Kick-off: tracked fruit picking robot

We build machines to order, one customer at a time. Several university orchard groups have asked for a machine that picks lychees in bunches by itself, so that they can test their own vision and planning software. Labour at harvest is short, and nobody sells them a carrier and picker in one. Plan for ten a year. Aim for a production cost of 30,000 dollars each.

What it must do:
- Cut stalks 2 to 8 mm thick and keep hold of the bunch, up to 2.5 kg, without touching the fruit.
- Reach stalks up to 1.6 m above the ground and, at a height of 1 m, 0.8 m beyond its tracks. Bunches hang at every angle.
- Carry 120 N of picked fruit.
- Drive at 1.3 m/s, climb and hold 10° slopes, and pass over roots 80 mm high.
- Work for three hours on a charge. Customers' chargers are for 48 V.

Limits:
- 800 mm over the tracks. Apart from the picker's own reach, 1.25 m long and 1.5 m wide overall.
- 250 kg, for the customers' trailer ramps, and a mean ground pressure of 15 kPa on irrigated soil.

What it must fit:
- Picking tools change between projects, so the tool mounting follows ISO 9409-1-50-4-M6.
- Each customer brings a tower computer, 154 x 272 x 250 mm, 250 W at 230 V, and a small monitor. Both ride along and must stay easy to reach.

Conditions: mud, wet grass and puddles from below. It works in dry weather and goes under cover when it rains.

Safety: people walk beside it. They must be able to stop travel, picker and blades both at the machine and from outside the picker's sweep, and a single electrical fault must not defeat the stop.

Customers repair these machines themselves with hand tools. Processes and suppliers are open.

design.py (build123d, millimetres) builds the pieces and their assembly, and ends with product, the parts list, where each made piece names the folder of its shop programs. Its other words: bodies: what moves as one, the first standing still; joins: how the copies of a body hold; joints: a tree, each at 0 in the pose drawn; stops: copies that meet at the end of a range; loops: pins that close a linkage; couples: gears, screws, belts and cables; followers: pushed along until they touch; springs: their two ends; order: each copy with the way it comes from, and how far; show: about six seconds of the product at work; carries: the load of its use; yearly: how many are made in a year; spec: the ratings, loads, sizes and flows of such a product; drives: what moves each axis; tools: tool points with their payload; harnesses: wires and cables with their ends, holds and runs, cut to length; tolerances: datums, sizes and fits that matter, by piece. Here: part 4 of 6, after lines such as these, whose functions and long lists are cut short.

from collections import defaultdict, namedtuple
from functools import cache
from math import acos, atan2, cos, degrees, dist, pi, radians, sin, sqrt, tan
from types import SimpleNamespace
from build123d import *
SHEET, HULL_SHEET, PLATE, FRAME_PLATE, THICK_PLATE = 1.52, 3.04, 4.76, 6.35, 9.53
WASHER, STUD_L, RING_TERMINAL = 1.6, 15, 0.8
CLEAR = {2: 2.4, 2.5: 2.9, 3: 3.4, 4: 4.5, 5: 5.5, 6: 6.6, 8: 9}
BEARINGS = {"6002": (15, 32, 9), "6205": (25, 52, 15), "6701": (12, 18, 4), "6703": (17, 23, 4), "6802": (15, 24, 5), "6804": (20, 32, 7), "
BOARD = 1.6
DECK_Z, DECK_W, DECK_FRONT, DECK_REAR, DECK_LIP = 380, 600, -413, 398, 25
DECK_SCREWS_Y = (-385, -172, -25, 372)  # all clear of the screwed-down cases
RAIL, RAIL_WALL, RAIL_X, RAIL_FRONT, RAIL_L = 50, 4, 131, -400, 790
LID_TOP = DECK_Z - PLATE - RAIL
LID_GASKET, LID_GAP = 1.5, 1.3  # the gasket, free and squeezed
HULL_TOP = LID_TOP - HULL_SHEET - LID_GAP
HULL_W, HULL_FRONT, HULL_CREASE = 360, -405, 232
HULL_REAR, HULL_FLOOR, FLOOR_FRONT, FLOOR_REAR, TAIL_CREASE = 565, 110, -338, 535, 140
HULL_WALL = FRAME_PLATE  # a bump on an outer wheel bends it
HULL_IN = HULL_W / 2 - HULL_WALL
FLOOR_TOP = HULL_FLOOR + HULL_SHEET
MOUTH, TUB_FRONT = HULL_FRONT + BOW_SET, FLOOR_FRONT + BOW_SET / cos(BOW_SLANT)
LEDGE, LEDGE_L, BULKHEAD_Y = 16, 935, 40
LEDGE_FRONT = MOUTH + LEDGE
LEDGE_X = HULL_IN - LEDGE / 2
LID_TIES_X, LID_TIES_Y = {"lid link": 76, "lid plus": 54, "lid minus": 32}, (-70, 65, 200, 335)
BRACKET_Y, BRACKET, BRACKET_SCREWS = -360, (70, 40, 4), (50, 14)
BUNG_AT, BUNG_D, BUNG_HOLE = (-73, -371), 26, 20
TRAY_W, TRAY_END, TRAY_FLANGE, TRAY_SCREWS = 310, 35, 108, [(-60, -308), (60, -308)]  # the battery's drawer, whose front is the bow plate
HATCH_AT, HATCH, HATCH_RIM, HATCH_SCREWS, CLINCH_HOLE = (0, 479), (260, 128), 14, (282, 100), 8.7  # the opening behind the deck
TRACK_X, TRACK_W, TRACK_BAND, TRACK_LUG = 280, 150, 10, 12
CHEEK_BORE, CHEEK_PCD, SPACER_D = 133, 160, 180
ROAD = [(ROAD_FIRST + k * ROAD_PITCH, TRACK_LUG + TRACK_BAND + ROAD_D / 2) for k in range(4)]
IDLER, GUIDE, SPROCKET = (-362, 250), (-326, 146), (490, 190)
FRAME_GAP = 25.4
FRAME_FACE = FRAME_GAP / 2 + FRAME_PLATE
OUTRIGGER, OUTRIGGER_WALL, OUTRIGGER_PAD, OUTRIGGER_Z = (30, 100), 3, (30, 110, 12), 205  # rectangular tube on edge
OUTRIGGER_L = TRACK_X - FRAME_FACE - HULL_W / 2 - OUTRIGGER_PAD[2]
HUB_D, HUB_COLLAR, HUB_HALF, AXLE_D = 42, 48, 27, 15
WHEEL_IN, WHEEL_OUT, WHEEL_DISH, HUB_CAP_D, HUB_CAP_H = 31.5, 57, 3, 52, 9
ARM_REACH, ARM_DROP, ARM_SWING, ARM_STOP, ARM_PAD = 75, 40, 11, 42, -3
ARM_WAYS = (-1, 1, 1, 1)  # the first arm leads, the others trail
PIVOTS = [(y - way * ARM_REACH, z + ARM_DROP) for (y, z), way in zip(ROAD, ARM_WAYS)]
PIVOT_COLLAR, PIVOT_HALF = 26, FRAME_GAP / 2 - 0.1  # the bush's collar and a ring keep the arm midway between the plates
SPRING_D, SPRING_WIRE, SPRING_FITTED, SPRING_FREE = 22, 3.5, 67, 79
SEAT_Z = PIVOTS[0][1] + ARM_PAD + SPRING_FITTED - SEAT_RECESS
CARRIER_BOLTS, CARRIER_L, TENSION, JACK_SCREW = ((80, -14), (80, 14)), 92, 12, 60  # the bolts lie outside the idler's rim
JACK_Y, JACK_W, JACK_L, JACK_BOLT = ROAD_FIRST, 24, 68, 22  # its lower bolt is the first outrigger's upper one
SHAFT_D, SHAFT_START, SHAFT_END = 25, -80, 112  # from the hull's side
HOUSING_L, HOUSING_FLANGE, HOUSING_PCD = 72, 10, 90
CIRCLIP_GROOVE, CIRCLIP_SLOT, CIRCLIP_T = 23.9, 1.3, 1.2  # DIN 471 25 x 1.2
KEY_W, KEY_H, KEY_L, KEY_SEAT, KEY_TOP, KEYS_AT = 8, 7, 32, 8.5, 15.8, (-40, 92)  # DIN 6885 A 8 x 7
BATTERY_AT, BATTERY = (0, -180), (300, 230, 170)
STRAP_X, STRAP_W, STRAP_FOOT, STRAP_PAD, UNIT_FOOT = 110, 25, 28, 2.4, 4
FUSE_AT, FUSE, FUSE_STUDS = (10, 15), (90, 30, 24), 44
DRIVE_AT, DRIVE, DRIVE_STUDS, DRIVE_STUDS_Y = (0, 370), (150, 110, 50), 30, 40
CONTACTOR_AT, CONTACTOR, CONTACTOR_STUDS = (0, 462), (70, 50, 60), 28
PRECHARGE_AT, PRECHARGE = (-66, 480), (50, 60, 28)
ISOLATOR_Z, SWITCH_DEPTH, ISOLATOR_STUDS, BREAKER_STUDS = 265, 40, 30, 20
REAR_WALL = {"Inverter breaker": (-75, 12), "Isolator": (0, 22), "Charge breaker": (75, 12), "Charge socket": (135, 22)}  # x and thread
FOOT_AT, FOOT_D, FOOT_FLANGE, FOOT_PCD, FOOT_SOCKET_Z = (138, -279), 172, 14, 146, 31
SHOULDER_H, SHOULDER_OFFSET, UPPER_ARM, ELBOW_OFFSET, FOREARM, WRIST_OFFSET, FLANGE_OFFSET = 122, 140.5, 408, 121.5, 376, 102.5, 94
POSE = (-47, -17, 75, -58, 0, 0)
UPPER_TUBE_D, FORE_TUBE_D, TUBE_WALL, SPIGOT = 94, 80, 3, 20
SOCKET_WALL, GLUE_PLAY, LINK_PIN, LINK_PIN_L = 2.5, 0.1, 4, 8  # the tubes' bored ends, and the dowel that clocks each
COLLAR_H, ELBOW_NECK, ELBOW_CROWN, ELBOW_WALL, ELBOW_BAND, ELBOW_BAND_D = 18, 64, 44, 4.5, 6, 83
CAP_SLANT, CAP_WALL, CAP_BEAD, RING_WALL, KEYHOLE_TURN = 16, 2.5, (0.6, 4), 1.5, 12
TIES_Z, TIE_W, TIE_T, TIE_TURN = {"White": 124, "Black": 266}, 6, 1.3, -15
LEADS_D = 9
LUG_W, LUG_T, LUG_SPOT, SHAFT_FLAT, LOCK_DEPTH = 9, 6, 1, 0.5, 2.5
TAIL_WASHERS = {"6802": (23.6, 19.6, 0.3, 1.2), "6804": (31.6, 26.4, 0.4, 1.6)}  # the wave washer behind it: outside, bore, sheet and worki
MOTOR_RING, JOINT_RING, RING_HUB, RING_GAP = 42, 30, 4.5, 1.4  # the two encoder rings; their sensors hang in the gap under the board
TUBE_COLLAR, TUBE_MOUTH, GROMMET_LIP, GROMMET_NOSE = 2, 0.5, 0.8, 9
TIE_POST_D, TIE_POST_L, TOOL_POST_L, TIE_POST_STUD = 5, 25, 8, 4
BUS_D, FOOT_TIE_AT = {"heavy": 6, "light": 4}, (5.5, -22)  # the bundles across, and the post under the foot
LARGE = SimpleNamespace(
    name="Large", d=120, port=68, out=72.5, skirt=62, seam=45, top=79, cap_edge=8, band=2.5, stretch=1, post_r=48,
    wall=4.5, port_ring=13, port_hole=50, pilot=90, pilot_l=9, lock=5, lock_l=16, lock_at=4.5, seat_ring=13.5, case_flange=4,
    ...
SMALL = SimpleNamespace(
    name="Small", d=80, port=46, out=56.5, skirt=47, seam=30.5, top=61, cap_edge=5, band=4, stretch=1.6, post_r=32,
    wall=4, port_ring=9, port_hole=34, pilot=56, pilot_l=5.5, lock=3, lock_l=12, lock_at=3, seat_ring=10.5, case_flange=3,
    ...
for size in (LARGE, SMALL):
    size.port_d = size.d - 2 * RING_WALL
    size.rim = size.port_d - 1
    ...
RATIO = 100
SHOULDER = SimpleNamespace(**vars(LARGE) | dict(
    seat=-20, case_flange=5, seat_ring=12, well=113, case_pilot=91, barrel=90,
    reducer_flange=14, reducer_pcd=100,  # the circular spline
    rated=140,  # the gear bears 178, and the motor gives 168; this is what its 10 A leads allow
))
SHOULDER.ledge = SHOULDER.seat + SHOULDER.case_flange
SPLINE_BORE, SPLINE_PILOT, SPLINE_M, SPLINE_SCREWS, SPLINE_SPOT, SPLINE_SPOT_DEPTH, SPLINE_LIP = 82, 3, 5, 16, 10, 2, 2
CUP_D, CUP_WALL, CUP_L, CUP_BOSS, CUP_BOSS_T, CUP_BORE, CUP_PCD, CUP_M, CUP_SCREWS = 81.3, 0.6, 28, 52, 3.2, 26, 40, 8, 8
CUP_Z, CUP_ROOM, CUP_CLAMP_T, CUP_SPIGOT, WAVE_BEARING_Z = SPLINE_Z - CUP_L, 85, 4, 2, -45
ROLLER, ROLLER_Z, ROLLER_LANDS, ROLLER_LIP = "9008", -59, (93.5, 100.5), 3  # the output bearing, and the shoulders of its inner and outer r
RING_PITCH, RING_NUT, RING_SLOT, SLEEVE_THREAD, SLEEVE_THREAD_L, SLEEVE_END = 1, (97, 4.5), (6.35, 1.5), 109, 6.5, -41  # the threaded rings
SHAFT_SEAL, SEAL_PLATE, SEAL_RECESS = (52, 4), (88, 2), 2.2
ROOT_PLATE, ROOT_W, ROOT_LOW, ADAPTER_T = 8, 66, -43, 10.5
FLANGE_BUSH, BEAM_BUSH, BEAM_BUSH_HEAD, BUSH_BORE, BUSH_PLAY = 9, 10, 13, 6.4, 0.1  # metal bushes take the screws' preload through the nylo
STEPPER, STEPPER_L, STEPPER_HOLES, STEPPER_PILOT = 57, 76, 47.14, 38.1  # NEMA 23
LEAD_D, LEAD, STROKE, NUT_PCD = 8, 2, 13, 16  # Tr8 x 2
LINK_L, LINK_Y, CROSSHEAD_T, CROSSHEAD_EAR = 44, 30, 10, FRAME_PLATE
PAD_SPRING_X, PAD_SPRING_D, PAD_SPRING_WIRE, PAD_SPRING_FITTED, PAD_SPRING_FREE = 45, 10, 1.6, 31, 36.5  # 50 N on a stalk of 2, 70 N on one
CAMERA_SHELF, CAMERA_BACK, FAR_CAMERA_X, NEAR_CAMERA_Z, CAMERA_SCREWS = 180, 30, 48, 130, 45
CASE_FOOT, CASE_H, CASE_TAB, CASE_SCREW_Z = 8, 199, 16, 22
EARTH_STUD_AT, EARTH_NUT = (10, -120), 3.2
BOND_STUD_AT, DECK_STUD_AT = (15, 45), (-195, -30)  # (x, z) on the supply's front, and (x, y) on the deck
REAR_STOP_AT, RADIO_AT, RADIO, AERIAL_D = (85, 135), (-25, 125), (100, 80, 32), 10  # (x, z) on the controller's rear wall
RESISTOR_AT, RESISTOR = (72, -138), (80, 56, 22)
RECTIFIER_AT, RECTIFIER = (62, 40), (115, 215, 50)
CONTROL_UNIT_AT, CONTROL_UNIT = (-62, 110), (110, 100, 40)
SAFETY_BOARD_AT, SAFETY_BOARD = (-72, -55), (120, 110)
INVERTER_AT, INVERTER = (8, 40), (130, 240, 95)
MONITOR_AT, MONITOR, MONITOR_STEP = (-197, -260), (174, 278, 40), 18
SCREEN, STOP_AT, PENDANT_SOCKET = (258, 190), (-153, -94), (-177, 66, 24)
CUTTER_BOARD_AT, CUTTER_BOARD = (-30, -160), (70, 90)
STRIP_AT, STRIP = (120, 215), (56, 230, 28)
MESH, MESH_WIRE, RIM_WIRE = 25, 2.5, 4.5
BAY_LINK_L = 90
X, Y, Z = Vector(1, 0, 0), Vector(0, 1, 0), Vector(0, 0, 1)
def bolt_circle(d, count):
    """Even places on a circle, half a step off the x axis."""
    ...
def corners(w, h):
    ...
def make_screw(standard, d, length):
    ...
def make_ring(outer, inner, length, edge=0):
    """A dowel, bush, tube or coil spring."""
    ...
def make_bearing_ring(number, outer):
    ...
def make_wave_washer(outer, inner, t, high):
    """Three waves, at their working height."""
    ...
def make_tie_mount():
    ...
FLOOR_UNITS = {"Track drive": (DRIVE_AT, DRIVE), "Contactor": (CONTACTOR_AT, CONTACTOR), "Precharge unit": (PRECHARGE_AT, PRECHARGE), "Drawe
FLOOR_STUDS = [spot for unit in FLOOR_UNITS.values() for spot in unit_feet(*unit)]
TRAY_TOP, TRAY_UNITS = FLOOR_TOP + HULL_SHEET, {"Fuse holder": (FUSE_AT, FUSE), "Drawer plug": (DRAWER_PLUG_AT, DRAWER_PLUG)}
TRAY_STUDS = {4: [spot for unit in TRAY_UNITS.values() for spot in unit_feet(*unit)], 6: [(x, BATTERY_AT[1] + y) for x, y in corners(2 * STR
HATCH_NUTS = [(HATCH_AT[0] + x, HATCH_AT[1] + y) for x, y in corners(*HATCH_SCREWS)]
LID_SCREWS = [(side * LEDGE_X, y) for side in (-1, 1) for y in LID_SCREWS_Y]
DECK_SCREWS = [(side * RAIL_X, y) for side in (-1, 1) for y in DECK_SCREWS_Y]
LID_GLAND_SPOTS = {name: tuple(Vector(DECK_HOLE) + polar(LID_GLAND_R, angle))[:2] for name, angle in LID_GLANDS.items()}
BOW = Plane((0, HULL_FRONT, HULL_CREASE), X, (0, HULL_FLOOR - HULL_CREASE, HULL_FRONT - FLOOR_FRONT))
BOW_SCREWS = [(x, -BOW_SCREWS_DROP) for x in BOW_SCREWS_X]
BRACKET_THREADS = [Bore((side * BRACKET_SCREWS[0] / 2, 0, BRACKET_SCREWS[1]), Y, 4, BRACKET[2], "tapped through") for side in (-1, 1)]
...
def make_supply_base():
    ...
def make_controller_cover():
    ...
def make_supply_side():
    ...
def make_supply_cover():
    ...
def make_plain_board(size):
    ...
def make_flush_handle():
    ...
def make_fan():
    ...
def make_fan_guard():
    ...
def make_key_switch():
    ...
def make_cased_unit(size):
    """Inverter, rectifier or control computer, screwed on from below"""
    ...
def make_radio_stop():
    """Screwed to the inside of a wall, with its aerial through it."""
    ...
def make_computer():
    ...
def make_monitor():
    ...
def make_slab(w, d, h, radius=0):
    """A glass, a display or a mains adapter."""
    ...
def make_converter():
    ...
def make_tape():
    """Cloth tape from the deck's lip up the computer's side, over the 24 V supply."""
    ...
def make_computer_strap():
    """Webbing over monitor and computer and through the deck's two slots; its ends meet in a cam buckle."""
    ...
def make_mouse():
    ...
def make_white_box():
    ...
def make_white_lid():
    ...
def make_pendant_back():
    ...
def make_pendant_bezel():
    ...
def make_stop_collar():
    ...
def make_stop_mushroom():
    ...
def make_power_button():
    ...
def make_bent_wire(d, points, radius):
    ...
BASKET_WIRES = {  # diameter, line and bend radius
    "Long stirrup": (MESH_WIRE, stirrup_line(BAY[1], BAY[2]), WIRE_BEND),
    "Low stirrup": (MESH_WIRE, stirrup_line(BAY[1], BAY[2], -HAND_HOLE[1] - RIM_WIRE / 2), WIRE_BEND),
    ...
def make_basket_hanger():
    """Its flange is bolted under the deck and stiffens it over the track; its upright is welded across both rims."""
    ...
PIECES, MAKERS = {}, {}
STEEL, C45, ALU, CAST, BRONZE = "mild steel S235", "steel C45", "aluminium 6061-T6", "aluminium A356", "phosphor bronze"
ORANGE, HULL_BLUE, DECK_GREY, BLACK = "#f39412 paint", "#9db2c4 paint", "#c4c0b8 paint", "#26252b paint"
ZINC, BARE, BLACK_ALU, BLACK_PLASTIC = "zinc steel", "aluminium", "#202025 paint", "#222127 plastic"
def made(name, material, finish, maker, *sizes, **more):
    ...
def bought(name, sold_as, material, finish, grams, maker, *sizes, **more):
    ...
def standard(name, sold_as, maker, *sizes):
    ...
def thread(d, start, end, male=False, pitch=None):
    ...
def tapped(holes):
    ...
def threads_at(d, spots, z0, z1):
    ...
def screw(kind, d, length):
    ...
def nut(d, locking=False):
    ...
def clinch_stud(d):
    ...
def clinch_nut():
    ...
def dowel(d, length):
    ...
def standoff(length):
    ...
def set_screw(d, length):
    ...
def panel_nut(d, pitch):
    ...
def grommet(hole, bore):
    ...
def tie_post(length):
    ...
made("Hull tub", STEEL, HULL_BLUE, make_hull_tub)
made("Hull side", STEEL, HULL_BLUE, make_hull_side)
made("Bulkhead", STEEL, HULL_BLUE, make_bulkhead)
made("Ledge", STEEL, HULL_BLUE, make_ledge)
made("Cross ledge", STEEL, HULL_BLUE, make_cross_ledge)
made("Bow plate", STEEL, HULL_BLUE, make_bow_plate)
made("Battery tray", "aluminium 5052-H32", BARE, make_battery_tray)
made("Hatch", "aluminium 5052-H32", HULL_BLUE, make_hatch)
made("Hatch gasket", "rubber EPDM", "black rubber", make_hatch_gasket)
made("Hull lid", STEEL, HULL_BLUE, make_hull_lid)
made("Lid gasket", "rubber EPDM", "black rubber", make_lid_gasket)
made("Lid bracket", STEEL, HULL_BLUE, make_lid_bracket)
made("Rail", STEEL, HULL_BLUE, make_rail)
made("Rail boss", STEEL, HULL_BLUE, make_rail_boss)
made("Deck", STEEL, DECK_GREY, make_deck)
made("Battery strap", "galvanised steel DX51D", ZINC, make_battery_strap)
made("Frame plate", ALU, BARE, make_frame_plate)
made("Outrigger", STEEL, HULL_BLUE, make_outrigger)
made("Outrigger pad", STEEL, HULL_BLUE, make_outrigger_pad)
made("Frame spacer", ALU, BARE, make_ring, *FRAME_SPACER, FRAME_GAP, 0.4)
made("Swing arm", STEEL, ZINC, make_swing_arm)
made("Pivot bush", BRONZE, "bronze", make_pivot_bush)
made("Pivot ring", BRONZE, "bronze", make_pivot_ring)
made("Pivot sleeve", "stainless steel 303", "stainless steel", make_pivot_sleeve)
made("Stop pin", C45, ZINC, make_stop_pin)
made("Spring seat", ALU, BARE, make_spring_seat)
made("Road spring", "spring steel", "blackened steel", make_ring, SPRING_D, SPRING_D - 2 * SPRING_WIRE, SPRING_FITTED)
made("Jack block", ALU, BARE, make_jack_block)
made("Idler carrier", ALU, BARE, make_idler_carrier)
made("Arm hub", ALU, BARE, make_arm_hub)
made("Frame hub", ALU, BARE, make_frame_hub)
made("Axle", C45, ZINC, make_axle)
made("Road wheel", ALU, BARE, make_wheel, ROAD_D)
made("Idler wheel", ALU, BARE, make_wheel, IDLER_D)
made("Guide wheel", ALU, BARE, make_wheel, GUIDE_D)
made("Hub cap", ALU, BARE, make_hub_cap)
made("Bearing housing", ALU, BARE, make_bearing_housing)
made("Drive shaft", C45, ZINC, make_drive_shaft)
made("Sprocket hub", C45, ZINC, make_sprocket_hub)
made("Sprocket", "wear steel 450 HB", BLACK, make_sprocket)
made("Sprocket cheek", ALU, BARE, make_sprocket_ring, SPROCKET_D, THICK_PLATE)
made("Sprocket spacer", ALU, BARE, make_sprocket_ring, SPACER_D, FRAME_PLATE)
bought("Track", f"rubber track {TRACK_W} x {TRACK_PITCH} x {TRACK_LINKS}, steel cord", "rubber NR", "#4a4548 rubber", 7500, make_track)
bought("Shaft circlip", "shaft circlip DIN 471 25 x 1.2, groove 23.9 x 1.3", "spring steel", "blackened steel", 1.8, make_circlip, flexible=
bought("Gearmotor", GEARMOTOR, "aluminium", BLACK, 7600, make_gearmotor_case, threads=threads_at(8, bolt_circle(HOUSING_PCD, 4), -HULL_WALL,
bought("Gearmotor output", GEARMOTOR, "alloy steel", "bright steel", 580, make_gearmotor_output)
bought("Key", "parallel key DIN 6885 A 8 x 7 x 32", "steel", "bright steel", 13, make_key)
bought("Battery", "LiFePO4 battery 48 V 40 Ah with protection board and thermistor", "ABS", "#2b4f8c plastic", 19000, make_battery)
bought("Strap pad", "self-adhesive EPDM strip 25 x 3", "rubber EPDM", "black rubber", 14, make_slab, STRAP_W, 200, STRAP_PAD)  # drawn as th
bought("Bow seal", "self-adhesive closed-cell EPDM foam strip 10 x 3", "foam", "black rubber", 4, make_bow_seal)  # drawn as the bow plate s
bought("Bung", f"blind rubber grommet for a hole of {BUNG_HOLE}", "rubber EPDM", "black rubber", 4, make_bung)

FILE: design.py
bought("Track drive", "two-channel brushless servo drive 48 V 2 x 20 A, peak 50 A, 3300 uF, isolated CAN and enable, contactor feedback input, brake outputs", "aluminium", BLACK, 1300,
       make_floor_unit, DRIVE, DRIVE_STUDS, DRIVE_STUDS_Y)
bought("Contactor", "DC contactor 48 V 100 A, coil 48 V, with mirror contact", "PA6", BLACK_PLASTIC, 430, make_floor_unit, CONTACTOR, CONTACTOR_STUDS)
bought("Precharge unit", "precharge controller 48 V with fused leads, relay and 33 ohm 25 W resistor; feeds the contactor's coil at 90 percent", "aluminium", BARE, 110, make_floor_unit, PRECHARGE)
bought("Drawer plug", "blind-mate drawer connector 58 V 125 A, 2 poles, floating shrouded contacts, battery half", "PA6", BLACK_PLASTIC, 110, make_drawer_plug)
bought("Drawer socket", "blind-mate drawer connector 58 V 125 A, 2 poles, fixed half", "PA6", BLACK_PLASTIC, 120, make_drawer_socket)
bought("Fuse holder", "bolt-down fuse 58 V 100 A in its holder", "PA6", "#8c1c16 plastic", 80, make_floor_unit, FUSE, FUSE_STUDS)
bought("Isolator", "battery isolator switch with an 80 A circuit breaker, 58 V", "PA6", "#c0281e plastic", 160, make_isolator, threads=[thread(22, (0, 0, 0), (0, 0, 16), True, 1)])
for name, amps in (("Inverter", 30), ("Charge", 15)):
    bought(f"{name} breaker", f"sealed push-to-reset circuit breaker 58 V {amps} A", "PBT", BLACK_PLASTIC, 40, make_breaker, threads=[thread(12, (0, 0, 0), (0, 0, 10), True, 1)])
bought("Charge socket", "XLR charging socket with cap, 58 V 16 A", "zinc", "nickel", 35, make_socket, 22, 18, 24, threads=[thread(22, (0, 0, 0), (0, 0, -18), True, 1)])
bought("Tie mount", "self-adhesive cable tie mount 20 x 20", "PA6", BLACK_PLASTIC, 1, make_tie_mount)

for s in (LARGE, SMALL):
    made(f"{s.name} joint housing", CAST, ORANGE, make_joint_housing, s)
    made(f"{s.name} joint cap", "PA12", BLACK_PLASTIC, make_joint_cap, s)
    made(f"{s.name} cap gasket", "foam", "black rubber", make_cap_gasket, s)
    made(f"{s.name} sliding ring", "PA12", "#f39412 plastic", make_sliding_ring, s, flexible=True)
    made(f"{s.name} band", "rubber EPDM", "black rubber", make_band, s)
    made(f"{s.name} motor case", ALU, BARE, make_motor_case, s)
    made(f"{s.name} rotor shaft", "stainless steel 303", "stainless steel", make_rotor_shaft, s)
    made(f"{s.name} output flange", "aluminium 7075-T6", BARE, make_output_flange, s)
    made(f"{s.name} cable tube", "stainless steel 304", "stainless steel", make_cable_tube, s)
    made(f"{s.name} drive board", "FR4", "green", make_drive_board, s)
    large = s is LARGE
    reducer = f"strain wave reducer, {'hollow unit 25, 87 N m, peak 204' if large else 'flat hollow unit 20, 28 N m, peak 57'}, 100 to 1, with crossed roller bearing"
    bought(f"{s.name} reducer", reducer, "alloy steel", "grey steel", 1430 if large else 420, make_reducer_housing, s)
    bought(f"{s.name} reducer output", reducer, "bearing steel", "bright steel", 515 if large else 195, make_reducer_output, s,
           threads=threads_at(s.out_m, bolt_circle(s.out_pcd, s.out_n), s.out_face, s.out_face + 8))
    bought(f"{s.name} wave generator", reducer, "alloy steel", "bright steel", 105 if large else 35, make_reducer_input, s,
           threads=threads_at(s.input_m, bolt_circle(s.input_pcd, 4), s.input_end, s.input_end - 5.6))
    motor = f"frameless torque motor {s.stator} x {s.stack}, bore {s.rotor_bore}, 48 V, {'2.4 N m at 16.5 A, wound for 2500 rpm' if large else '0.42 N m'}"
    bought(f"{s.name} stator", motor, "laminated silicon steel", "copper", 464 if large else 112, make_stator, s)
    bought(f"{s.name} rotor", motor, "steel ring with neodymium magnets", "nickel", 191 if large else 49, make_rotor, s)
    bore, outside, width = BEARINGS[s.tube_bearing]
    for ring in ("outer", "inner"):
        bought(f"Bearing {s.tube_bearing} {ring}", f"shielded ball bearing {s.tube_bearing}-ZZ, {bore} x {outside} x {width}", "bearing steel", "bright steel", 2 if large else 1.5, make_bearing_ring, s.tube_bearing, ring == "outer")
    waved = TAIL_WASHERS[s.bearing]
    bought(f"Wave washer {s.bearing}", "wave spring washer for bearing {}, {} x {} x {}, {} N".format(s.bearing, *waved[:3], 50 if large else 35), "spring steel", "bright steel", 0.7 if large else 0.3,
           make_wave_washer, *waved, flexible=True)
    brake = f"thin spring-applied brake {2.4 if large else 0.4} N m, 48 V, {s.brake_d} x {s.brake_h}, bore with a flat"
    bought(f"{s.name} brake", brake, "steel", "blackened steel", 320 if large else 100, make_brake_body, s)
    bought(f"{s.name} brake disc", brake, "steel", "grey steel", 30 if large else 12, make_brake_disc, s)
    bought(f"{s.name} motor encoder ring", f"axial encoder ring {MOTOR_RING}, 30 pole pairs, on a set screw hub", "aluminium", BARE, 22, make_motor_ring, s,
           threads=tapped([ring_screw(MOTOR_RING, BEARINGS[s.bearing][0])]))
    bought(f"{s.name} joint encoder ring", f"axial nonius encoder ring {JOINT_RING}, 32 and 31 pole pairs, on a set screw hub", "aluminium", BARE, 9 if large else 13, make_joint_ring, s,
           threads=tapped([ring_screw(JOINT_RING, s.tube)]))

made("Base sliding ring", "PA12", BLACK_PLASTIC, make_sliding_ring, LARGE, flexible=True, folder="large_sliding_ring")
made("Tool sliding ring", "PA12", BLACK_PLASTIC, make_sliding_ring, SMALL, flexible=True, folder="small_sliding_ring")
made("Foot", ALU, "#45434a paint", make_foot, threads=tapped(FOOT_HOLES) + [thread(SOCKET_THREAD, (0, -SOCKET_FACE, FOOT_SOCKET_Z), (0, -45, FOOT_SOCKET_Z), pitch=1.5)])
made("Collar", ALU, BLACK_ALU, make_collar)
made("Upper arm tube", ALU, ORANGE, make_arm_tube, UPPER_TUBE_D, UPPER_TUBE_L)
made("Elbow bend", CAST, ORANGE, make_elbow_bend)
made("Forearm tube", ALU, ORANGE, make_arm_tube, FORE_TUBE_D, FORE_TUBE_L)
made("Forearm end", ALU, ORANGE, make_forearm_end)
made("Elbow band", "rubber EPDM", "black rubber", make_ring, ELBOW_BAND_D, FORE_TUBE_D - SMALL.stretch, ELBOW_BAND)
for name in TIES_Z:
    bought(f"{name} cable tie", "double-loop cable tie 6 x 400", "PA6", "white plastic" if name == "White" else BLACK_PLASTIC, 3, make_loop_tie)
made("Tool end", ALU, BLACK_ALU, make_tool_end)
made("Tool board", "FR4", "green", make_tool_board)
bought("Tool socket", "M8 panel socket, 4 poles, with cap and leads", "brass", "nickel", 6, make_socket, 8, 8, 8, threads=[thread(8, (0, 0, 0), (0, 0, -8), True, TOOL_SOCKET_PITCH)])
COUPLING_NUT = thread(PLUG_THREAD, (0, 0, 6), (0, 0, 12), pitch=1)
for name, poles, angled, grams in (("Arm", "4 poles, 20 A, cups for 2.5 mm2", True, 110), ("Pendant", "8 poles, 7 A", False, 85)):
    bought(f"{name} socket", f"circular panel socket M23, {poles}", "brass", "nickel", 35, make_socket, SOCKET_THREAD, 9, PLUG_THREAD,
           threads=[thread(SOCKET_THREAD, (0, 0, 0), (0, 0, -9), True, 1.5), {**COUPLING_NUT, "male": True}])
    bought(f"{name} plug", f"circular plug M23, {'angled' if angled else 'straight'}, {poles}", "zinc", "nickel", grams, make_plug, angled, threads=[COUPLING_NUT])

made("Wrist adapter", "PA12", "#b4c0c8 plastic", make_wrist_adapter)
made("Flange bush", "stainless steel 303", "stainless steel", make_ring, FLANGE_BUSH, BUSH_BORE, ADAPTER_T)
made("Beam bush", "stainless steel 303", "stainless steel", make_beam_bush)
made("Beam", "aluminium 6063-T6", BARE, make_beam)
made("Motor frame", "PA12", "#e4e2d2 plastic", make_motor_frame)
made("Camera holder", "PA12", "#e01c14 plastic", make_camera_holder)
made("Nose flange", ALU, BARE, make_nose_flange)
made("Nose plate", ALU, BARE, make_nose_plate)
made("Nose", ALU, BARE, make_nose)
made("Crosshead", "brass C360", "nickel", make_crosshead)
made("Jaw link", "stainless steel 304", "stainless steel", make_jaw_link)
made("Blade holder", STEEL, ZINC, make_blade_holder)
made("Jaw bush", BRONZE, "bronze", make_jaw_bush)
made("Blade", "stainless steel 420", "stainless steel", make_blade)
made("Rigid clamp", ALU, BARE, make_rigid_clamp)
made("Clamp frame", ALU, BARE, make_clamp_frame)
made("Pressure plate", ALU, BARE, make_pressure_plate)
made("Clamp spring", "spring steel", ZINC, make_ring, PAD_SPRING_D, PAD_SPRING_D - 2 * PAD_SPRING_WIRE, PAD_SPRING_FITTED)
bought("Slot nut", "slot nut M6 for slot 8", "steel", ZINC, 7, make_slot_nut, threads=[thread(6, (0, 0, 1.5), (0, 0, -4.5))])
STEPPER_NAME = "lead screw stepper motor NEMA 23, 57 x 76, 24 V 2 A, 1.7 N m, Tr8 x 2"
bought("Stepper", STEPPER_NAME, "steel", BLACK, 980, make_stepper, threads=threads_at(4, corners(STEPPER_HOLES, STEPPER_HOLES), 0, -8))
bought("Lead screw", STEPPER_NAME, "stainless steel", "stainless steel", 53, make_lead_screw, threads=[thread(LEAD_D, (0, 0, 4), (0, 0, LEAD_SCREW_L), True, LEAD)])
bought("Lead nut", "flanged brass nut Tr8 x 2", "brass", "brass", 14, make_lead_nut, threads=[thread(LEAD_D, (0, 0, 3.5), (0, 0, -CROSSHEAD_T - 3.5), pitch=LEAD)])
SWITCH = "sealed plunger limit switch 20 x 10, 24 V 0.1 A, with leads"
bought("Limit switch", SWITCH, "PBT", BLACK_PLASTIC, 2, make_limit_switch)
bought("Switch plunger", SWITCH, "PBT", "#c0281e plastic", 0.1, make_ring, 3, 0, SWITCH_REACH - PLUNGER_AT[0] - 0.2, 0.4)
bought("Far camera", "stereo camera 124 x 31 x 26, USB, 5 V 2 W", "aluminium", "#2c2d38 paint", 63, make_far_camera, threads=threads_at(3, [(0, -CAMERA_SCREWS / 2), (0, CAMERA_SCREWS / 2)], 0, 6))
bought("Near camera", "stereo depth camera 114 x 44 x 20, USB, 5 V 3 W", "aluminium", BARE, 120, make_near_camera,
       threads=[thread(3, (0, y, 0), (6, y, 0)) for y in (-CAMERA_SCREWS / 2, CAMERA_SCREWS / 2)])

made("Controller base", "steel DC01", BLACK, make_controller_base)
made("Controller cover", "steel DC01", BLACK, make_controller_cover)
made("Supply base", "steel DC01", BLACK, make_supply_base)
made("Supply cover", "steel DC01", BLACK, make_supply_cover)
made("Supply side", "steel DC01", BLACK, make_supply_side)
made("Safety board", "FR4", "green", make_plain_board, SAFETY_BOARD)
made("Cutter board", "FR4", "green", make_plain_board, CUTTER_BOARD)
made("Pendant back", "ABS", "#f0501c plastic", make_pendant_back)
made("Pendant bezel", "ABS", BLACK_PLASTIC, make_pendant_bezel)
bought("Case foot", "nylon case foot 20 x 8, bore 5.5", "PA6", BLACK_PLASTIC, 3, make_ring, 20, CLEAR[5], CASE_FOOT, 0.5)

for name, sold_as, grams, size in (
    ("Rectifier", "enclosed power supply 230 V to 48 V, 600 W, fused", 1200, RECTIFIER),
    ("Control computer", "fanless arm control computer 48 V 15 W, CAN and Ethernet", 550, CONTROL_UNIT),
    ("Inverter", "sine inverter 48 V to 230 V, 1000 W, fused, neutral bonded to earth ahead of its 30 mA RCD, with fan and remote switch terminals", 3200, INVERTER),
    ("Brake resistor", "aluminium-cased brake resistor 4.7 ohm 100 W, with thermal fuse", 180, RESISTOR),
):
    bought(name, sold_as, "aluminium", BARE, grams, make_cased_unit, size, threads=threads_at(4, unit_screws(size), 0, 8))
bought("Flush handle", "recessed case handle 135 x 72", "stainless steel", "stainless steel", 90, make_flush_handle)
bought("Fan", "fan 92 x 25, 48 V 3 W", "PBT", BLACK_PLASTIC, 95, make_fan)
bought("Fan guard", "fan guard 92", "ABS", BLACK_PLASTIC, 18, make_fan_guard)
bought("Key switch", "key selector switch 22 mm, 1 NO", "zinc", "chrome", 60, make_key_switch, threads=[thread(22, (0, 0, 0), (0, 0, -32), True, 1)])
bought("Computer", "small tower computer 230 V 250 W", "steel", BLACK, 5500, make_computer)
bought("Monitor", "metal-cased monitor 11.6 inch, 12 V 10 W", "steel", "#2f3038 paint", 1250, make_monitor)
bought("Monitor glass", "metal-cased monitor 11.6 inch, 12 V 10 W", "glass", "#8fa9c6 plastic", 100, make_slab, MONITOR[0] - 39, MONITOR[1] - 47, 1)
bought("Cutter supply", "enclosed power supply 230 V to 24 V, 100 W, fused", "aluminium", "#6f6a68 paint", 520, make_converter)
bought("Tape", "cloth tape 32 wide", "fabric", "#cfc8b0 fabric", 4, make_tape)
bought("Computer strap", "polyester webbing strap 15 wide with cam buckle", "fabric", "#26252b fabric", 40, make_computer_strap)
bought("Mains adapter", "plug-in mains adapter 230 V to 12 V, 36 W", "ABS", BLACK_PLASTIC, 170, make_slab, 88, 48, 28, 3)
bought("Serial converter", "isolated USB to serial converter, 5 V 1 W", "ABS", BLACK_PLASTIC, 60, make_slab, 76, 44, 20, 3)
bought("Power strip", "power strip 230 V 10 A, five outlets", "ABS", "white plastic", 300, make_slab, *STRIP, 4)
bought("Mouse", "USB mouse", "ABS", BLACK_PLASTIC, 90, make_mouse)
bought("White box", "insulated sample box 100 x 110", "PS", "#e6ecf6 plastic", 60, make_white_box)
bought("White lid", "lid of the insulated sample box", "PS", "#f2f0e8 plastic", 35, make_white_lid)
bought("Touch panel", "touch panel computer 12 inch, 48 V 12 W", "glass", "#9fb2c6 plastic", 950, make_slab, SCREEN[0] + 12, SCREEN[1] + 12, 18)
STOP = "emergency stop button 16 mm, 32 mm head, twist release, 2 NC"
bought("Stop collar", STOP, "PA6", "#f2d410 plastic", 25, make_stop_collar, threads=[thread(16, (0, 0, 0), (0, 0, -32), True, 1)])
bought("Stop mushroom", STOP, "PA6", "#d8232a plastic", 10, make_stop_mushroom)
bought("Radio stop", "safety radio stop receiver 48 V 3 W, PL d, two relay channels that open on a stop or a lost link; sold with the operator's belt transmitter, range 100 m", "ABS", "#f2d410 plastic", 220,
       make_radio_stop, threads=threads_at(4, unit_screws(RADIO), 0, 8))
bought("Power button", "push button 16 mm, 1 NO", "stainless steel", "stainless steel", 15, make_power_button, threads=[thread(16, (0, 0, 0), (0, 0, -24), True, 1)])

for name, sizes in BASKET_WIRES.items():
    made(name, "structural steel S355", BLACK, make_bent_wire, *sizes)
made("Bay link", STEEL, BLACK, make_ring, RIM_WIRE, 0, BAY_LINK_L)
made("Basket hanger", STEEL, BLACK, make_basket_hanger)

made("Shoulder joint housing", CAST, ORANGE, make_joint_housing, SHOULDER)
made("Shoulder motor case", ALU, BARE, make_shoulder_case)
made("Shoulder output flange", "aluminium 7075-T6", BARE, make_shoulder_flange, threads=[*tapped(CUP_THREADS), thread(ROLLER_BORE, Z * HUB_END, Z * (HUB_END - HUB_THREAD_L), True, RING_PITCH)])
made("Bearing nut", C45, ZINC, make_bearing_nut, threads=[thread(ROLLER_BORE, (0, 0, 0), Z * RING_NUT[1], pitch=RING_PITCH)])
made("Bearing sleeve", "aluminium 7075-T6", BARE, make_bearing_sleeve, threads=[thread(SLEEVE_THREAD, Z * SLEEVE_END, Z * (SLEEVE_END - SLEEVE_THREAD_L), pitch=RING_PITCH)])
made("Spline carrier", C45, ZINC, make_spline_carrier, threads=[*tapped(SPLINE_THREADS), thread(SLEEVE_THREAD, *[Z * z for z in CARRIER_THREAD], True, RING_PITCH)])
made("Cup clamp", C45, ZINC, make_cup_clamp)
made("Seal plate", ALU, BARE, make_seal_plate)
GEAR_SET = "strain wave reducer, high-torque cup component set size 32, 178 N m, peak 433, 100 to 1, greased; solid wave generator with its hub bored, hardened and ground to order"
bought("Shoulder circular spline", GEAR_SET, "alloy steel", "grey steel", 445, make_circular_spline)
bought("Shoulder flexspline", GEAR_SET, "alloy steel", "bright steel", 90, make_flexspline)
bought("Shoulder wave generator", GEAR_SET, "alloy steel", "bright steel", 500, make_wave_generator, threads=PIECES["Large wave generator"]["threads"])
for ring, grams in (("outer", 85), ("inner", 40)):
    bought(f"Bearing {ROLLER} {ring}", f"sealed crossed roller bearing RA{ROLLER}UU, {ROLLER_BORE} x {ROLLER_D} x {ROLLER_W}", "bearing steel", "bright steel", grams, make_bearing_ring, ROLLER, ring == "outer")
bought("Shaft seal", "radial lip seal G {} x {} x {}, NBR".format(SHOULDER.input_d, *SHAFT_SEAL), "rubber NBR", "black rubber", 5, make_shaft_seal)


@cache
def shape_of(piece):
    maker, sizes = MAKERS[piece]
    return maker(*sizes)


# ---------------------------------------------------------------- Where the pieces go, and in what order

PLACES, BODIES = defaultdict(list), defaultdict(list, hull=[])
ORDER, JOINS, JOINTS, COUPLES, DRIVES, STOPS, SPRINGS, LOOPS = [], [], [], [], [], [], [], []
GRIPS, EARTH_STUDS = {}, {}
FLIP = Rot(180, 0, 0)
# Every screw in a tapped hole of the running gear, the arm and the tool is set with thread locker


def point(place, *local):
    return (place * Pos(*local)).position


def way(place, direction):
    return point(place, direction) - place.position


def facing(at, up, across=None):
    return Plane(origin=at, x_dir=across, z_dir=up).location


def put(piece, body, *places):
    """Notes the copies of a piece, and gives their names."""
    names = [f"{piece}-{len(PLACES[piece]) + k + 1}" for k in range(len(places))]
    PLACES[piece] += places
    BODIES[body] += names
    return names


def step(steps, names, come=None, travel=60, **more):
    steps.append({"put": names, **({"from": come, "travel": travel} if come else {}), **more})


def fit(steps, piece, body, place, come=Z, travel=60, join=None, **more):
    """One copy goes in, coming from that side of its own coordinates."""
    (name,) = put(piece, body, place)
    step(steps, [name], way(place, come) if steps and "in_place" not in more else None, travel, **more)
    if join:
        JOINS.append([name, *join])
    return name


def fasten(steps, piece, body, face, spots=((0, 0),), travel=None):
    """Screws or nuts on a face, driven from above it."""
    names = put(piece, body, *[face * Pos(*spot) for spot in spots])
    maker, sizes = MAKERS[piece]
    step(steps, names, way(face, Z), travel or (sizes[2] + 1 if maker is make_screw else 12))
    return names


def group(steps, name, inner, come, travel, **more):
    steps.append({"group": name, "steps": inner})
    step(steps, [f"@{name}"], come, travel, **more)


def hinge(name, on, moves, place, axis=Z, **more):
    JOINTS.append({"name": name, "type": "hinge", "on": on, "moves": moves, "at": place.position, "axis": way(place, axis), **more})


def fit_bearing(steps, number, place, seat, shaft, come=Z, on_shaft="press", in_seat="press"):
    """seat and shaft: (copy, body). A floating ring has no join."""
    rings = []
    for ring, (copy, body), join in (("outer", seat, in_seat), ("inner", shaft, on_shaft)):
        name = f"Bearing {number} {ring}"
        rings += put(name if name in PIECES else standard(name, f"BEARING {number}", make_bearing_ring, number, ring == "outer"), body, place)
        if join:
            JOINS.append([rings[-1], copy, join])  # N7 in the seat; k5 on a pressed shaft is drawn at the bore's size
    step(steps, rings, way(place, come), 110)


def build_hull():
    """Welded in a jig that holds each side's four outrigger pads in one plane."""
    tub = fit(ORDER, "Hull tub", "hull", Pos())
    JOINS.extend([fit(ORDER, clinch_stud(4), "hull", Pos(*spot, HULL_FLOOR), -Z), tub, "press"] for spot in FLOOR_STUDS)
    fit(ORDER, "Bulkhead", "hull", facing((0, BULKHEAD_Y, FLOOR_TOP), -Y, X), Y, 230, (tub, "weld"))
    for side in (-1, 1):
        wall = fit(ORDER, "Hull side", "hull", Plane.YZ.offset(side * (HULL_IN + HULL_WALL / 2) - HULL_WALL / 2).location, Z * side, join=(tub, "weld"))
        JOINS.extend([wall, other, "weld"] for other in ("Bulkhead-1", "Cross ledge-1"))
        fit(ORDER, "Ledge", "hull", Pos(side * LEDGE_X, LEDGE_FRONT, HULL_TOP - LEDGE / 2), join=(wall, "weld"))
        for y, _ in ROAD:
            root = facing((side * HULL_W / 2, y, OUTRIGGER_Z), X * side, Y * side)
            tube = fit(ORDER, "Outrigger", "hull", root, join=(wall, "weld"))
            fit(ORDER, "Outrigger pad", "hull", root * Pos(0, 0, OUTRIGGER_L), join=(tube, "weld"))
    fit(ORDER, "Cross ledge", "hull", Pos(0, MOUTH + LEDGE / 2, HULL_TOP - LEDGE / 2))  # welded from below, so that both sealing faces stay flat


def build_hub(steps, piece, body, spinner, place, join=None):
    """A hub with its axle in two bearings."""
    hub = fit(steps, piece, body, place, join=join)
    axle = fit(steps, "Axle", spinner, place, travel=110)
    for end in (Pos(), FLIP):
        fit_bearing(steps, "6002", place * end * Pos(0, 0, HUB_HALF - BEARINGS["6002"][2]), (hub, body), (axle, spinner))
    hinge(spinner, body, spinner, place)


def fit_hub_cap(steps, body, face):
    fit(steps, "Hub cap", body, face, travel=15)
    fasten(steps, screw("Countersunk", 8, 25), body, face * Pos(0, 0, HUB_CAP_H))


def fit_wheel(steps, spinner, wheel, place):
    name = fit(steps, wheel, spinner, place)
    fit_hub_cap(steps, spinner, place * Pos(0, 0, WHEEL_OUT - WHEEL_DISH))
    return spinner, name


def build_track_frame(side, hand):
    """The frame is stacked on its inner plate, and mounted with its inner wheels only; gives the places of the outer ones."""
    middle, out, steps, axles = Plane.YZ.offset(side * TRACK_X).location, Z * side, [], []
    outer, inner = (facing((side * TRACK_X + s * FRAME_FACE, 0, 0), X * s, Y) for s in (side, -side))
    seen = lambda spots, s: [(y, s * z) for y, z in spots]
    plate = fit(steps, "Frame plate", "hull", middle * Pos(0, 0, -side * (FRAME_FACE - FRAME_PLATE / 2) - FRAME_PLATE / 2))
    for k, (pivot, turn) in enumerate(zip(PIVOTS, ARM_WAYS)):
        body, spinner, bench = f"{hand} swing arm {k + 1}", f"{hand} road wheels {k + 1}", []
        place = middle * Pos(*pivot) * Rot(0, 90 - 90 * turn, 0)
        pin = fit(steps, "Stop pin", "hull", place * Pos(0, ARM_STOP), out * turn)
        arm = fit(bench, "Swing arm", body, place)
        bush = fit(bench, "Pivot bush", body, place, join=(arm, "press"))
        fit(bench, "Pivot ring", body, place * Pos(0, 0, -PIVOT_HALF), -Z, join=(bush, "press"))
        fit(bench, "Pivot sleeve", "hull", place * Pos(0, 0, -FRAME_GAP / 2))
        hinge(body, "hull", body, place, range=[0, ARM_SWING])
        build_hub(bench, "Arm hub", body, spinner, middle * Pos(*ROAD[k]), (arm, "press"))
        fit(bench, "Road spring", "hull", place * facing((ARM_REACH, ARM_PAD, 0), Y))
        SPRINGS.append({"copy": bench[-1]["put"][0], "from": ["hull", point(place, ARM_REACH, ARM_PAD + SPRING_FITTED)], "to": [body, point(place, ARM_REACH, ARM_PAD)]})
        over = middle * Pos(ROAD[k][0], SEAT_Z) * Rot(0, 90 - 90 * side, 0)
        seat = fit(bench, "Spring seat", "hull", over, Y)
        for hole in SEAT_HOLES[2:]:  # a spring compressor holds the seat down until these dowels are in the inner plate
            fit(bench, dowel(6, 12), "hull", over * facing(Vector(hole.at) + Z * hole.depth, -Z), travel=15, join=(seat, "press"))
        group(steps, body, bench, X * side, 90)
        STOPS.extend({"joint": body, "at": angle, "between": [arm, pin]} for angle in (0, ARM_SWING))
        axles.append((spinner, "Road wheel", ROAD[k]))
    for name, wheel, centre in (("guide wheels", "Guide wheel", GUIDE), ("idler", "Idler wheel", IDLER)):
        bench, place = [], middle * Pos(*centre)
        carrier = (fit(bench, "Idler carrier", "hull", place), "press") if centre is IDLER else None
        build_hub(bench, "Frame hub", "hull", f"{hand} {name}", place, carrier)
        group(steps, f"{hand} {name}", bench, X * side, 90)
        axles.append((f"{hand} {name}", wheel, centre))
    bench = []
    fit(bench, screw("Hexagon", 8, JACK_SCREW), "hull", middle * facing((IDLER[0] + CARRIER_L + JACK_SCREW, IDLER[1], 0), X))
    fit(bench, nut(8), "hull", middle * facing((JACK_Y + JACK_W / 2, IDLER[1], 0), X), -Z)
    fit(bench, "Jack block", "hull", middle * Pos(JACK_Y, IDLER[1]), -X)
    group(steps, f"{hand} tensioner", bench, X * side, 60)
    step(steps, put("Frame spacer", "hull", *[middle * Pos(y, MOUNTS_Z[1], -FRAME_GAP / 2) for y, _ in ROAD[1:]]), X * side)
    fit(steps, "Frame plate", "hull", middle * Pos(0, 0, side * (FRAME_FACE - FRAME_PLATE / 2) - FRAME_PLATE / 2), out, 70)
    bolts = PIVOTS + JACK_BOLTS[1:] + [(IDLER[0] + u, IDLER[1] + v) for u, v in CARRIER_BOLTS]
    fasten(steps, screw("Hexagon", 8, 50), "hull", outer, seen(bolts, side))
    fasten(steps, nut(8, True), "hull", inner, seen(bolts, -side), 15)
    for spinner, wheel, centre in axles:
        fit_wheel(steps, spinner, wheel, middle * Pos(*centre) * Rot(90 + 90 * side, 0, 0))
    group(ORDER, f"{hand} track frame", steps, X * side, 160)
    fasten(ORDER, screw("Hexagon", 8, 50), "hull", outer, seen(MOUNTS, side))
    return [(spinner, wheel, middle * Pos(*centre) * Rot(90 - 90 * side, 0, 0)) for spinner, wheel, centre in axles]


def build_track(side, hand):
    outer_wheels = build_track_frame(side, hand)
    body, wall, bench = f"{hand} track", facing((side * HULL_W / 2, *SPROCKET), X * side, Y), []
    housing = fit(bench, "Bearing housing", "hull", wall)
    shaft = fit(bench, "Drive shaft", body, wall, travel=170)
    fit_bearing(bench, "6205", wall, (housing, "hull"), (shaft, body), -Z)
    fit_bearing(bench, "6205", wall * Pos(0, 0, HOUSING_L - BEARINGS["6205"][2]), (housing, "hull"), (shaft, body))
    fit(bench, "Shaft circlip", body, wall * Pos(0, 0, -CIRCLIP_T), -Z, 85, (shaft, "snap"))
    for z in KEYS_AT:
        fit(bench, "Key", body, wall * Pos(0, 0, z), X, 15, (shaft, "press"))  # a tight keyseat; the hub shuts the key in
    motor = put("Gearmotor", "hull", wall) + put("Gearmotor output", body, wall)
    step(ORDER, motor, path=[-X * side * 25, Z * 220])
    group(ORDER, f"{hand} drive shaft", bench, X * side, 200)
    fasten(ORDER, screw("Cap", 8, 30), "hull", wall * Pos(0, 0, HOUSING_FLANGE), bolt_circle(HOUSING_PCD, 4))
    fit(ORDER, "Sprocket hub", body, wall, travel=90)
    bench = []
    sprocket = fit(bench, "Sprocket", body, wall * Pos(0, 0, SPROCKET_SEAT))
    faces = wall * Pos(0, 0, SPROCKET_SEAT) * FLIP, wall * Pos(0, 0, SPROCKET_SEAT + THICK_PLATE)
    for face in faces:
        fit(bench, "Sprocket spacer", body, face)
        fit(bench, "Sprocket cheek", body, face * Pos(0, 0, FRAME_PLATE))
    for face, piece in zip(faces, (screw("Hexagon", 6, 50), nut(6, True))):
        fasten(bench, piece, body, face * Pos(0, 0, FRAME_PLATE + THICK_PLATE), bolt_circle(CHEEK_PCD, 6))
    group(ORDER, f"{hand} sprocket", bench, X * side, 90)
    fasten(ORDER, screw("Cap", 6, 20), body, wall * Pos(0, 0, SPROCKET_SEAT + THICK_PLATE), [hole.at[:2] for hole in SPROCKET_THREADS])
    fit_hub_cap(ORDER, body, wall * Pos(0, 0, SHAFT_END))
    # The track is endless: it is hooked over the sprocket and pushed onto the inner wheels with the idler drawn back
    track = fit(ORDER, "Track", "hull", Plane.YZ.offset(side * TRACK_X).location, in_place="wound")
    wheels = [fit_wheel(ORDER, *wheel) for wheel in outer_wheels]
    hinge(body, "hull", body, facing((side * TRACK_X, *SPROCKET), X))
    DRIVES.append({"joint": body, "by": motor, "rated": 42, "peak": 120, "speed": 800, "brake": True})
    COUPLES.extend({"follows": spinner, "drive": body, "between": [wheel, sprocket], "belt": track} for spinner, wheel in wheels)


def stick_tie_mount(name, on, place, d, steps=ORDER, body="hull"):
    """For a bundle of that diameter, which runs along y."""
    mount = fit(steps, "Tie mount", body, place, travel=230 if body == "hull" else 20, join=(on, "glue"))
    GRIPS[name] = {"tie": mount, "at": point(place, 0, 0, 5 + d / 2), "along": way(place, Y)}


def rear_wall(piece):
    return facing((REAR_WALL[piece][0], HULL_REAR - HULL_SHEET, ISOLATOR_Z), Y, X)


def build_drawer():
    """With the isolator off and the two screws in the belly out, battery and fuse slide out at the bow; the drawer unplugs itself."""
    bench, top = [], Pos(0, 0, TRAY_TOP)
    tray = fit(bench, "Battery tray", "hull", Pos())
    for d, spots in TRAY_STUDS.items():
        JOINS.extend([fit(bench, clinch_stud(d), "hull", Pos(*spot, FLOOR_TOP), -Z), tray, "press"] for spot in spots)
    JOINS.extend([copy, tray, "press"] for copy in fasten(bench, clinch_nut(), "hull", top, TRAY_SCREWS))
    front = []
    bow = fit(front, "Bow plate", "hull", Pos())
    fit(front, "Bow seal", "hull", Pos(), Y, 90, (bow, "glue"))
    group(bench, "bow", front, BOW.z_dir, 60)
    fasten(bench, screw("Button", 6, 16), "hull", BOW.location, BOW_SCREWS)
    fasten(bench, nut(6, True), "hull", BOW.location * Pos(0, 0, -2 * HULL_SHEET) * Rot(0, 180, 0), BOW_SCREWS)
    fit(bench, "Battery", "hull", top * Pos(*BATTERY_AT), travel=230)
    for x in (-STRAP_X, STRAP_X):
        padded = []
        strap = fit(padded, "Battery strap", "hull", top * Pos(x, BATTERY_AT[1]))
        fit(padded, "Strap pad", "hull", top * Pos(x, BATTERY_AT[1], BATTERY[2]), -Z, 190, (strap, "glue"))
        group(bench, strap.lower(), padded, Z, 230)
    for piece, (at, _) in TRAY_UNITS.items():
        fit(bench, piece, "hull", top * Pos(*at))
    for d, foot in ((4, UNIT_FOOT), (6, SHEET)):
        fasten(bench, nut(d, True), "hull", top * Pos(0, 0, foot), TRAY_STUDS[d])
    group(ORDER, "battery drawer", bench, -Y, 480)
    fasten(ORDER, screw("Hexagon", 6, 12), "hull", Pos(0, 0, HULL_FLOOR) * Rot(0, 180, 0), TRAY_SCREWS)

def close_hull():
    floor, ceiling = Pos(0, 0, FLOOR_TOP), Pos(0, 0, LID_TOP - HULL_SHEET)
    for name, x in (("drawer to isolator", 45), ("drawer to drive", -DRIVE_STUDS / 2)):
        stick_tie_mount(name, "Hull tub-1", floor * Pos(x, 215), 7.6)
    for piece, (at, _) in FLOOR_UNITS.items():
        fit(ORDER, piece, "hull", floor * Pos(*at), travel=230)
    fasten(ORDER, nut(4, True), "hull", floor * Pos(0, 0, UNIT_FOOT), FLOOR_STUDS)
    for piece, (_, d) in REAR_WALL.items():
        inside, outside = rear_wall(piece), rear_wall(piece) * Pos(0, 0, HULL_SHEET)
        place, come, back = (outside, Z, inside * FLIP) if piece == "Charge socket" else (inside, -Z, outside)
        fit(ORDER, piece, "hull", place, come, 45)
        fasten(ORDER, panel_nut(d, 1), "hull", back, travel=45)
    fit(ORDER, "Lid gasket", "hull", Pos(0, 0, HULL_TOP + (LID_GAP - LID_GASKET) / 2))
    bench = []
    lid = fit(bench, "Hull lid", "hull", Pos(0, 0, LID_TOP - HULL_SHEET))
    fit(bench, "Lid bracket", "hull", Pos(0, BRACKET_Y, LID_TOP), join=(lid, "weld"))
    for side in (-1, 1):
        rail = fit(bench, "Rail", "hull", Pos(side * RAIL_X, RAIL_FRONT, LID_TOP + RAIL / 2), join=(lid, "weld"))
        for y in DECK_SCREWS_Y:
            fit(bench, "Rail boss", "hull", Pos(side * RAIL_X, y, LID_TOP + RAIL), join=(rail, "weld"))
    fasten(bench, screw("Button", 4, 8), "hull", facing((0, BRACKET_Y, LID_TOP), -Y, X), [hole.at[::2] for hole in BRACKET_THREADS])
    for name, spot in LID_GLAND_SPOTS.items():
        fit_gland(bench, name, Pos(*spot, LID_TOP), HULL_SHEET)
    fit(bench, "Bung", "hull", Pos(*BUNG_AT, LID_TOP), join=(lid, "snap"))
    JOINS.extend([copy, lid, "press"] for copy in fasten(bench, clinch_nut(), "hull", ceiling * Rot(0, 180, 0), HATCH_NUTS))
    for name, x in LID_TIES_X.items():  # these hang under the lid, clear of the drawer, and end under the hatch
        for k, y in enumerate(LID_TIES_Y, 1):
            stick_tie_mount(f"{name} {k}", lid, ceiling * Pos(x, y) * Rot(0, 180, 0), CABLE_D[name], bench)
    group(ORDER, "lid", bench, Z, 60)
    fasten(ORDER, screw("Hexagon", 6, 16), "hull", Pos(0, 0, LID_TOP), LID_SCREWS)  # a ring spanner reaches them under the deck
    fit(ORDER, "Hatch gasket", "hull", Pos(*HATCH_AT, LID_TOP + (LID_GAP - LID_GASKET) / 2))
    fit(ORDER, "Hatch", "hull", Pos(*HATCH_AT, LID_TOP + LID_GAP))
    fasten(ORDER, screw("Hexagon", 6, 16), "hull", Pos(0, 0, LID_TOP + LID_GAP + HULL_SHEET), HATCH_NUTS)


def build_shoulder_gear(output, drive, place, out_place, fixed, moving, spin):
    """The output, built up on its flange, and the wave generator with its bearing and seal. Gives the gear set's copies, the flange and the seal plate."""
    s, level, turning, sleeved, sealed = SHOULDER, (lambda z: place * Pos(0, 0, z)), (lambda z: out_place * Pos(0, 0, z)), [], []
    disc = fit(output, "Shoulder output flange", moving, turning(-s.out))
    ring = fit(sleeved, "Bearing sleeve", fixed, place)
    fit_bearing(sleeved, ROLLER, level(ROLLER_Z), (ring, fixed), (disc, moving), on_shaft=None, in_seat=None)
    group(output, "output bearing", sleeved, way(place, Z), 30)
    fit(output, "Bearing nut", moving, turning(ROLLER_END))
    fit(output, "Spline carrier", fixed, place)
    spline, cup = fit(output, "Shoulder circular spline", fixed, place), fit(output, "Shoulder flexspline", moving, out_place)
    clamp = fit(output, "Cup clamp", moving, out_place)
    fasten(output, screw("Cap", CUP_M, 20), moving, turning(CUP_FLOOR + CUP_CLAMP_T), CUP_SPOTS, 60)
    wave = fit(drive, "Shoulder wave generator", spin, place)
    fit_bearing(drive, s.bearing, level(WAVE_BEARING_Z), (wave, spin), (clamp, moving), -Z, "glue", "glue")  # retaining compound; it locates the rotor both ways
    plate = fit(sealed, "Seal plate", fixed, level(s.seat + SEAL_RECESS - SEAL_PLATE[1]))
    fit(sealed, "Shaft seal", fixed, PLACES["Seal plate"][0], -Z, 20, (plate, "press"))
    group(drive, "shoulder seal", sealed, way(place, Z), 20)
    return [spline, cup, wave], disc, plate


def build_module(s, name, place, out_place, fixed, moving, bundle="light"):
    """One joint on the bench. fixed: the housing's body; moving: the output's; bundle: the bus in its tube. Gives its steps and its chief copies."""
    spin, steps, drive, hollow, case, cartridge = f"{name} rotor", [], [], [], [], []
    level, coupling, own = (lambda z: place * Pos(0, 0, z)), out_place * Pos(0, 0, -s.out), "Shoulder" if s is SHOULDER else s.name
    if s is SHOULDER:
        gear, disc, plate = build_shoulder_gear(cartridge, drive, place, out_place, fixed, moving, spin)
    else:
        gear = put(f"{s.name} reducer", fixed, place) + put(f"{s.name} reducer output", moving, out_place) + put(f"{s.name} wave generator", spin, place)
        step(drive, gear)
    shaft = fit(hollow, f"{s.name} rotor shaft", spin, place)
    group(drive, f"{name} rotor shaft", hollow, way(place, Z), 60)
    fasten(drive, screw("Cap", s.input_m, s.input_screw), spin, level(s.shoulder), bolt_circle(s.input_pcd, 4))
    rotor = fit(drive, f"{s.name} rotor", spin, level(s.stack_z), travel=70, join=(shaft, "glue"))
    shell = fit(case, f"{own} motor case", fixed, place)
    fit(case, f"Wave washer {s.bearing}", fixed, level(s.bearing_z + BEARINGS[s.bearing][2]), -Z, 80)
    fit_bearing(drive, s.bearing, level(s.bearing_z), (shell, fixed), (shaft, spin), in_seat=None)
    stator = fit(case, f"{s.name} stator", fixed, level(s.stack_z), -Z, 80, (shell, "glue"))
    housing = fit(steps, f"{own} joint housing", fixed, place)
    if s is SHOULDER:
        group(case, "shoulder input", drive, way(place, -Z), 110)
        JOINS.append([plate, shell, "glue"])
        group(cartridge, "shoulder motor", case, way(place, Z), 40)
        fasten(cartridge, screw("Cap", SPLINE_M, 25), fixed, level(s.ledge), BENCH_SPOTS, 80)
        group(steps, "shoulder cartridge", cartridge, way(place, -Z), 140)
        fasten(steps, screw("Cap", SPLINE_M, 35), fixed, level(s.ledge + s.seat_ring - SPLINE_SPOT_DEPTH), SEAT_SPOTS, 110)
    else:
        group(steps, f"{name} motor case", case, way(place, -Z), 110)
        group(steps, f"{name} reducer", drive, way(place, -Z), 140)
        fasten(steps, screw("Cap", s.m, s.reducer_screw), fixed, level(s.seat - s.reducer_flange) * FLIP, bolt_circle(s.reducer_pcd, s.n))
        disc = fit(steps, f"{s.name} output flange", moving, coupling, -Z)
        fasten(steps, screw("Cap", s.out_m, s.flange_screw), moving, coupling * FLIP, bolt_circle(s.out_pcd, s.out_n))
    tube = fit(steps, f"{s.name} cable tube", moving, coupling, -Z, 140, (disc, "glue"))
    fit_bearing(hollow, s.tube_bearing, level(s.tube_bearing_z), (shaft, spin), (tube, moving), -Z, "glue")
    (post,) = fasten(steps, tie_post(TIE_POST_L), fixed, level(s.case_end), [(s.tie_r, 0)])
    brake = put(f"{s.name} brake", fixed, level(s.case_end)) + put(f"{s.name} brake disc", spin, level(s.case_end))
    step(steps, brake, way(place, Z))
    fasten(steps, screw("Cap", 3, s.brake_screw), fixed, level(s.brake_top - 3.5), brake_screws(s))
    for ring, body, z, tip in (("motor", spin, s.shaft_end - RING_HUB, BEARINGS[s.bearing][0] / 2 - SHAFT_FLAT), ("joint", moving, s.shaft_end + 0.5, s.tube / 2)):
        fit(steps, f"{s.name} {ring} encoder ring", body, level(z))
        fasten(steps, set_screw(3, 6), body, level(z) * facing((-tip - 6, 0, RING_HUB / 2), -X), travel=18)
    fasten(steps, standoff(s.post), fixed, level(s.post_foot), posts(s))
    lined = []
    board = fit(lined, f"{s.name} drive board", fixed, level(s.board_z))
    liner = fit(lined, grommet(s.board_hole, BUS_D[bundle]), fixed, level(s.board_z), travel=20, join=(board, "snap"))
    group(steps, f"{name} board", lined, way(place, Z), 60)
    GRIPS[f"{name} grommet"] = {"by": liner, "at": point(place, 0, 0, s.board_z - GROMMET_NOSE + 2.5), "along": way(place, Z)}
    beside = s.tie_r + (TIE_POST_D + BUS_D["light" if s is SMALL else "heavy"]) / 2
    GRIPS[f"{name} post"] = {"tie": post, "at": point(place, beside, 0, s.case_end + TIE_POST_L - 7), "along": way(place, Z)}
    fasten(steps, standoff(s.cap_post), fixed, level(s.board_z + BOARD), posts(s))
    hinge(spin, fixed, spin, place)
    COUPLES.append({"follows": spin, "drive": name, "ratio": -RATIO, "between": [gear[2], gear[1]], "unit": True})
    DRIVES.append({"joint": name, "by": [stator, rotor], "rated": s.rated, "peak": s.peak, "speed": s.speed, "brake": True})
    return SimpleNamespace(s=s, name=name, steps=steps, place=place, coupling=coupling, fixed=fixed, moving=moving, housing=housing, flange=disc, tube=tube, board=board, stator=stator, brake=brake[0])


def set_coupling_screws(steps, s, coupling, body):
    """They stand out of the next piece by the flange's thickness, and are tightened from the side after the twist."""
    fasten(steps, screw("Hexagon", s.m, s.coupling_screw), body, coupling * Pos(0, 0, s.flange), bolt_circle(s.keyhole_pcd, s.n))


def twist_on(name, steps, coupling, keyholes_move):
    """Over the screw heads, then round in the keyholes."""
    sense = 1 if keyholes_move else -1
    group(ORDER, name, steps, way(coupling, Z * sense), 30, turn={"at": coupling.position, "axis": way(coupling, Z), "angle": -sense * KEYHOLE_TURN})


def lock_coupling(s, coupling, body, side=X):
    """The screw is a key: its end stands in a hole of the spigot, held by thread locker and not tightened on the floor"""
    fasten(ORDER, set_screw(s.lock, s.lock_l), body, coupling * facing(side * (s.pilot / 2 - LOCK_DEPTH + s.lock_l) - Z * s.lock_at, side), travel=s.lock_l + 3)


def pin_tube(steps, tube, body, place, d, length):
    for hole in tube_pins(d, length):
        fit(steps, dowel(LINK_PIN, LINK_PIN_L), body, place * facing(hole.at, hole.along), -Z, 12, (tube, "press"))


def cover_coupling(s, coupling, ring, body, flange_copy):
    fit(ORDER, ring, body, coupling, in_place="opened")
    fit(ORDER, f"{s.name} band", flange_copy[1], coupling * Pos(0, 0, 0.1), join=(flange_copy[0], "press"), in_place="wound")  # a closed band, stretched on


BASE = Pos(*FOOT_AT, DECK_Z + SHOULDER_H)
AXIS_1 = BASE * Rot(0, 0, POSE[0])
AXIS_2 = AXIS_1 * Pos(0, SHOULDER_OFFSET, 0) * Rot(0, POSE[1], 0)
AXIS_3 = AXIS_2 * Pos(0, -ELBOW_OFFSET, UPPER_ARM) * Rot(0, POSE[2], 0)
AXIS_4 = AXIS_3 * Pos(0, WRIST_OFFSET, FOREARM) * Rot(0, POSE[3], 0)
AXIS_5 = AXIS_4 * Pos(0, 0, WRIST_OFFSET) * Rot(0, 0, POSE[4])
AXIS_6 = AXIS_5 * Rot(POSE[5], 0, 0)
TOOL = AXIS_6 * Pos(FLANGE_OFFSET, 0, 0)
ARM_SOCKET = Pos(*FOOT_AT, DECK_Z) * facing((0, -SOCKET_FACE, FOOT_SOCKET_Z), -Y, -X)


def fit_earth_stud(steps, name, sheet, place, t=SHEET, entry=()):
    """Notes the stud, and the seat of the earth wire's ring on its nut. entry: the nut's further way out of a cover."""
    EARTH_STUDS[name] = fit(steps, clinch_stud(4), "hull", place, -Z, 20, (sheet, "press")), place * Pos(0, 0, t + EARTH_NUT)
    step(steps, put(nut(4), "hull", place * Pos(0, 0, t)), path=[way(place, Z * STUD_L), *entry])


def build_deck():
    bench, foot = [], Pos(*FOOT_AT, DECK_Z)
    deck = fit(bench, "Deck", "hull", Pos(0, 0, DECK_Z))
    fit_earth_stud(bench, "Deck", deck, Pos(*DECK_STUD_AT, DECK_Z - PLATE), PLATE)
    (post,) = fasten(bench, tie_post(TIE_POST_L), "hull", foot, [FOOT_TIE_AT])
    GRIPS["foot post"] = {"tie": post, "at": point(foot, 0, FOOT_TIE_AT[1], TIE_POST_L - 7), "along": Y}
    fit(bench, "Foot", "hull", foot)
    fasten(bench, screw("Cap", 8, 30), "hull", foot * Pos(0, 0, FOOT_FLANGE), bolt_circle(FOOT_PCD, 4))
    fasten(bench, nut(8, True), "hull", foot * Pos(0, 0, -PLATE) * FLIP, bolt_circle(FOOT_PCD, 4), 15)
    fit(bench, "Arm socket", "hull", ARM_SOCKET, travel=20)
    group(ORDER, "deck", bench, Z, 60)
    fasten(ORDER, screw("Button", 8, 16), "hull", Pos(0, 0, DECK_Z), DECK_SCREWS)
    stick_tie_mount("deck", deck, Pos(-15, -300, DECK_Z) * Rot(0, 0, 60), LEADS_D)
    stick_tie_mount("computer", deck, Pos(-112, -135, DECK_Z), 8)
    stick_tie_mount("inverter outlet", deck, Pos(-245, -62, DECK_Z) * Rot(0, 0, 55), CABLE_D["outlet"])
    stick_tie_mount("computer mains", deck, Pos(-96, -285, DECK_Z) * Rot(0, 0, 12), CABLE_D["mains"])
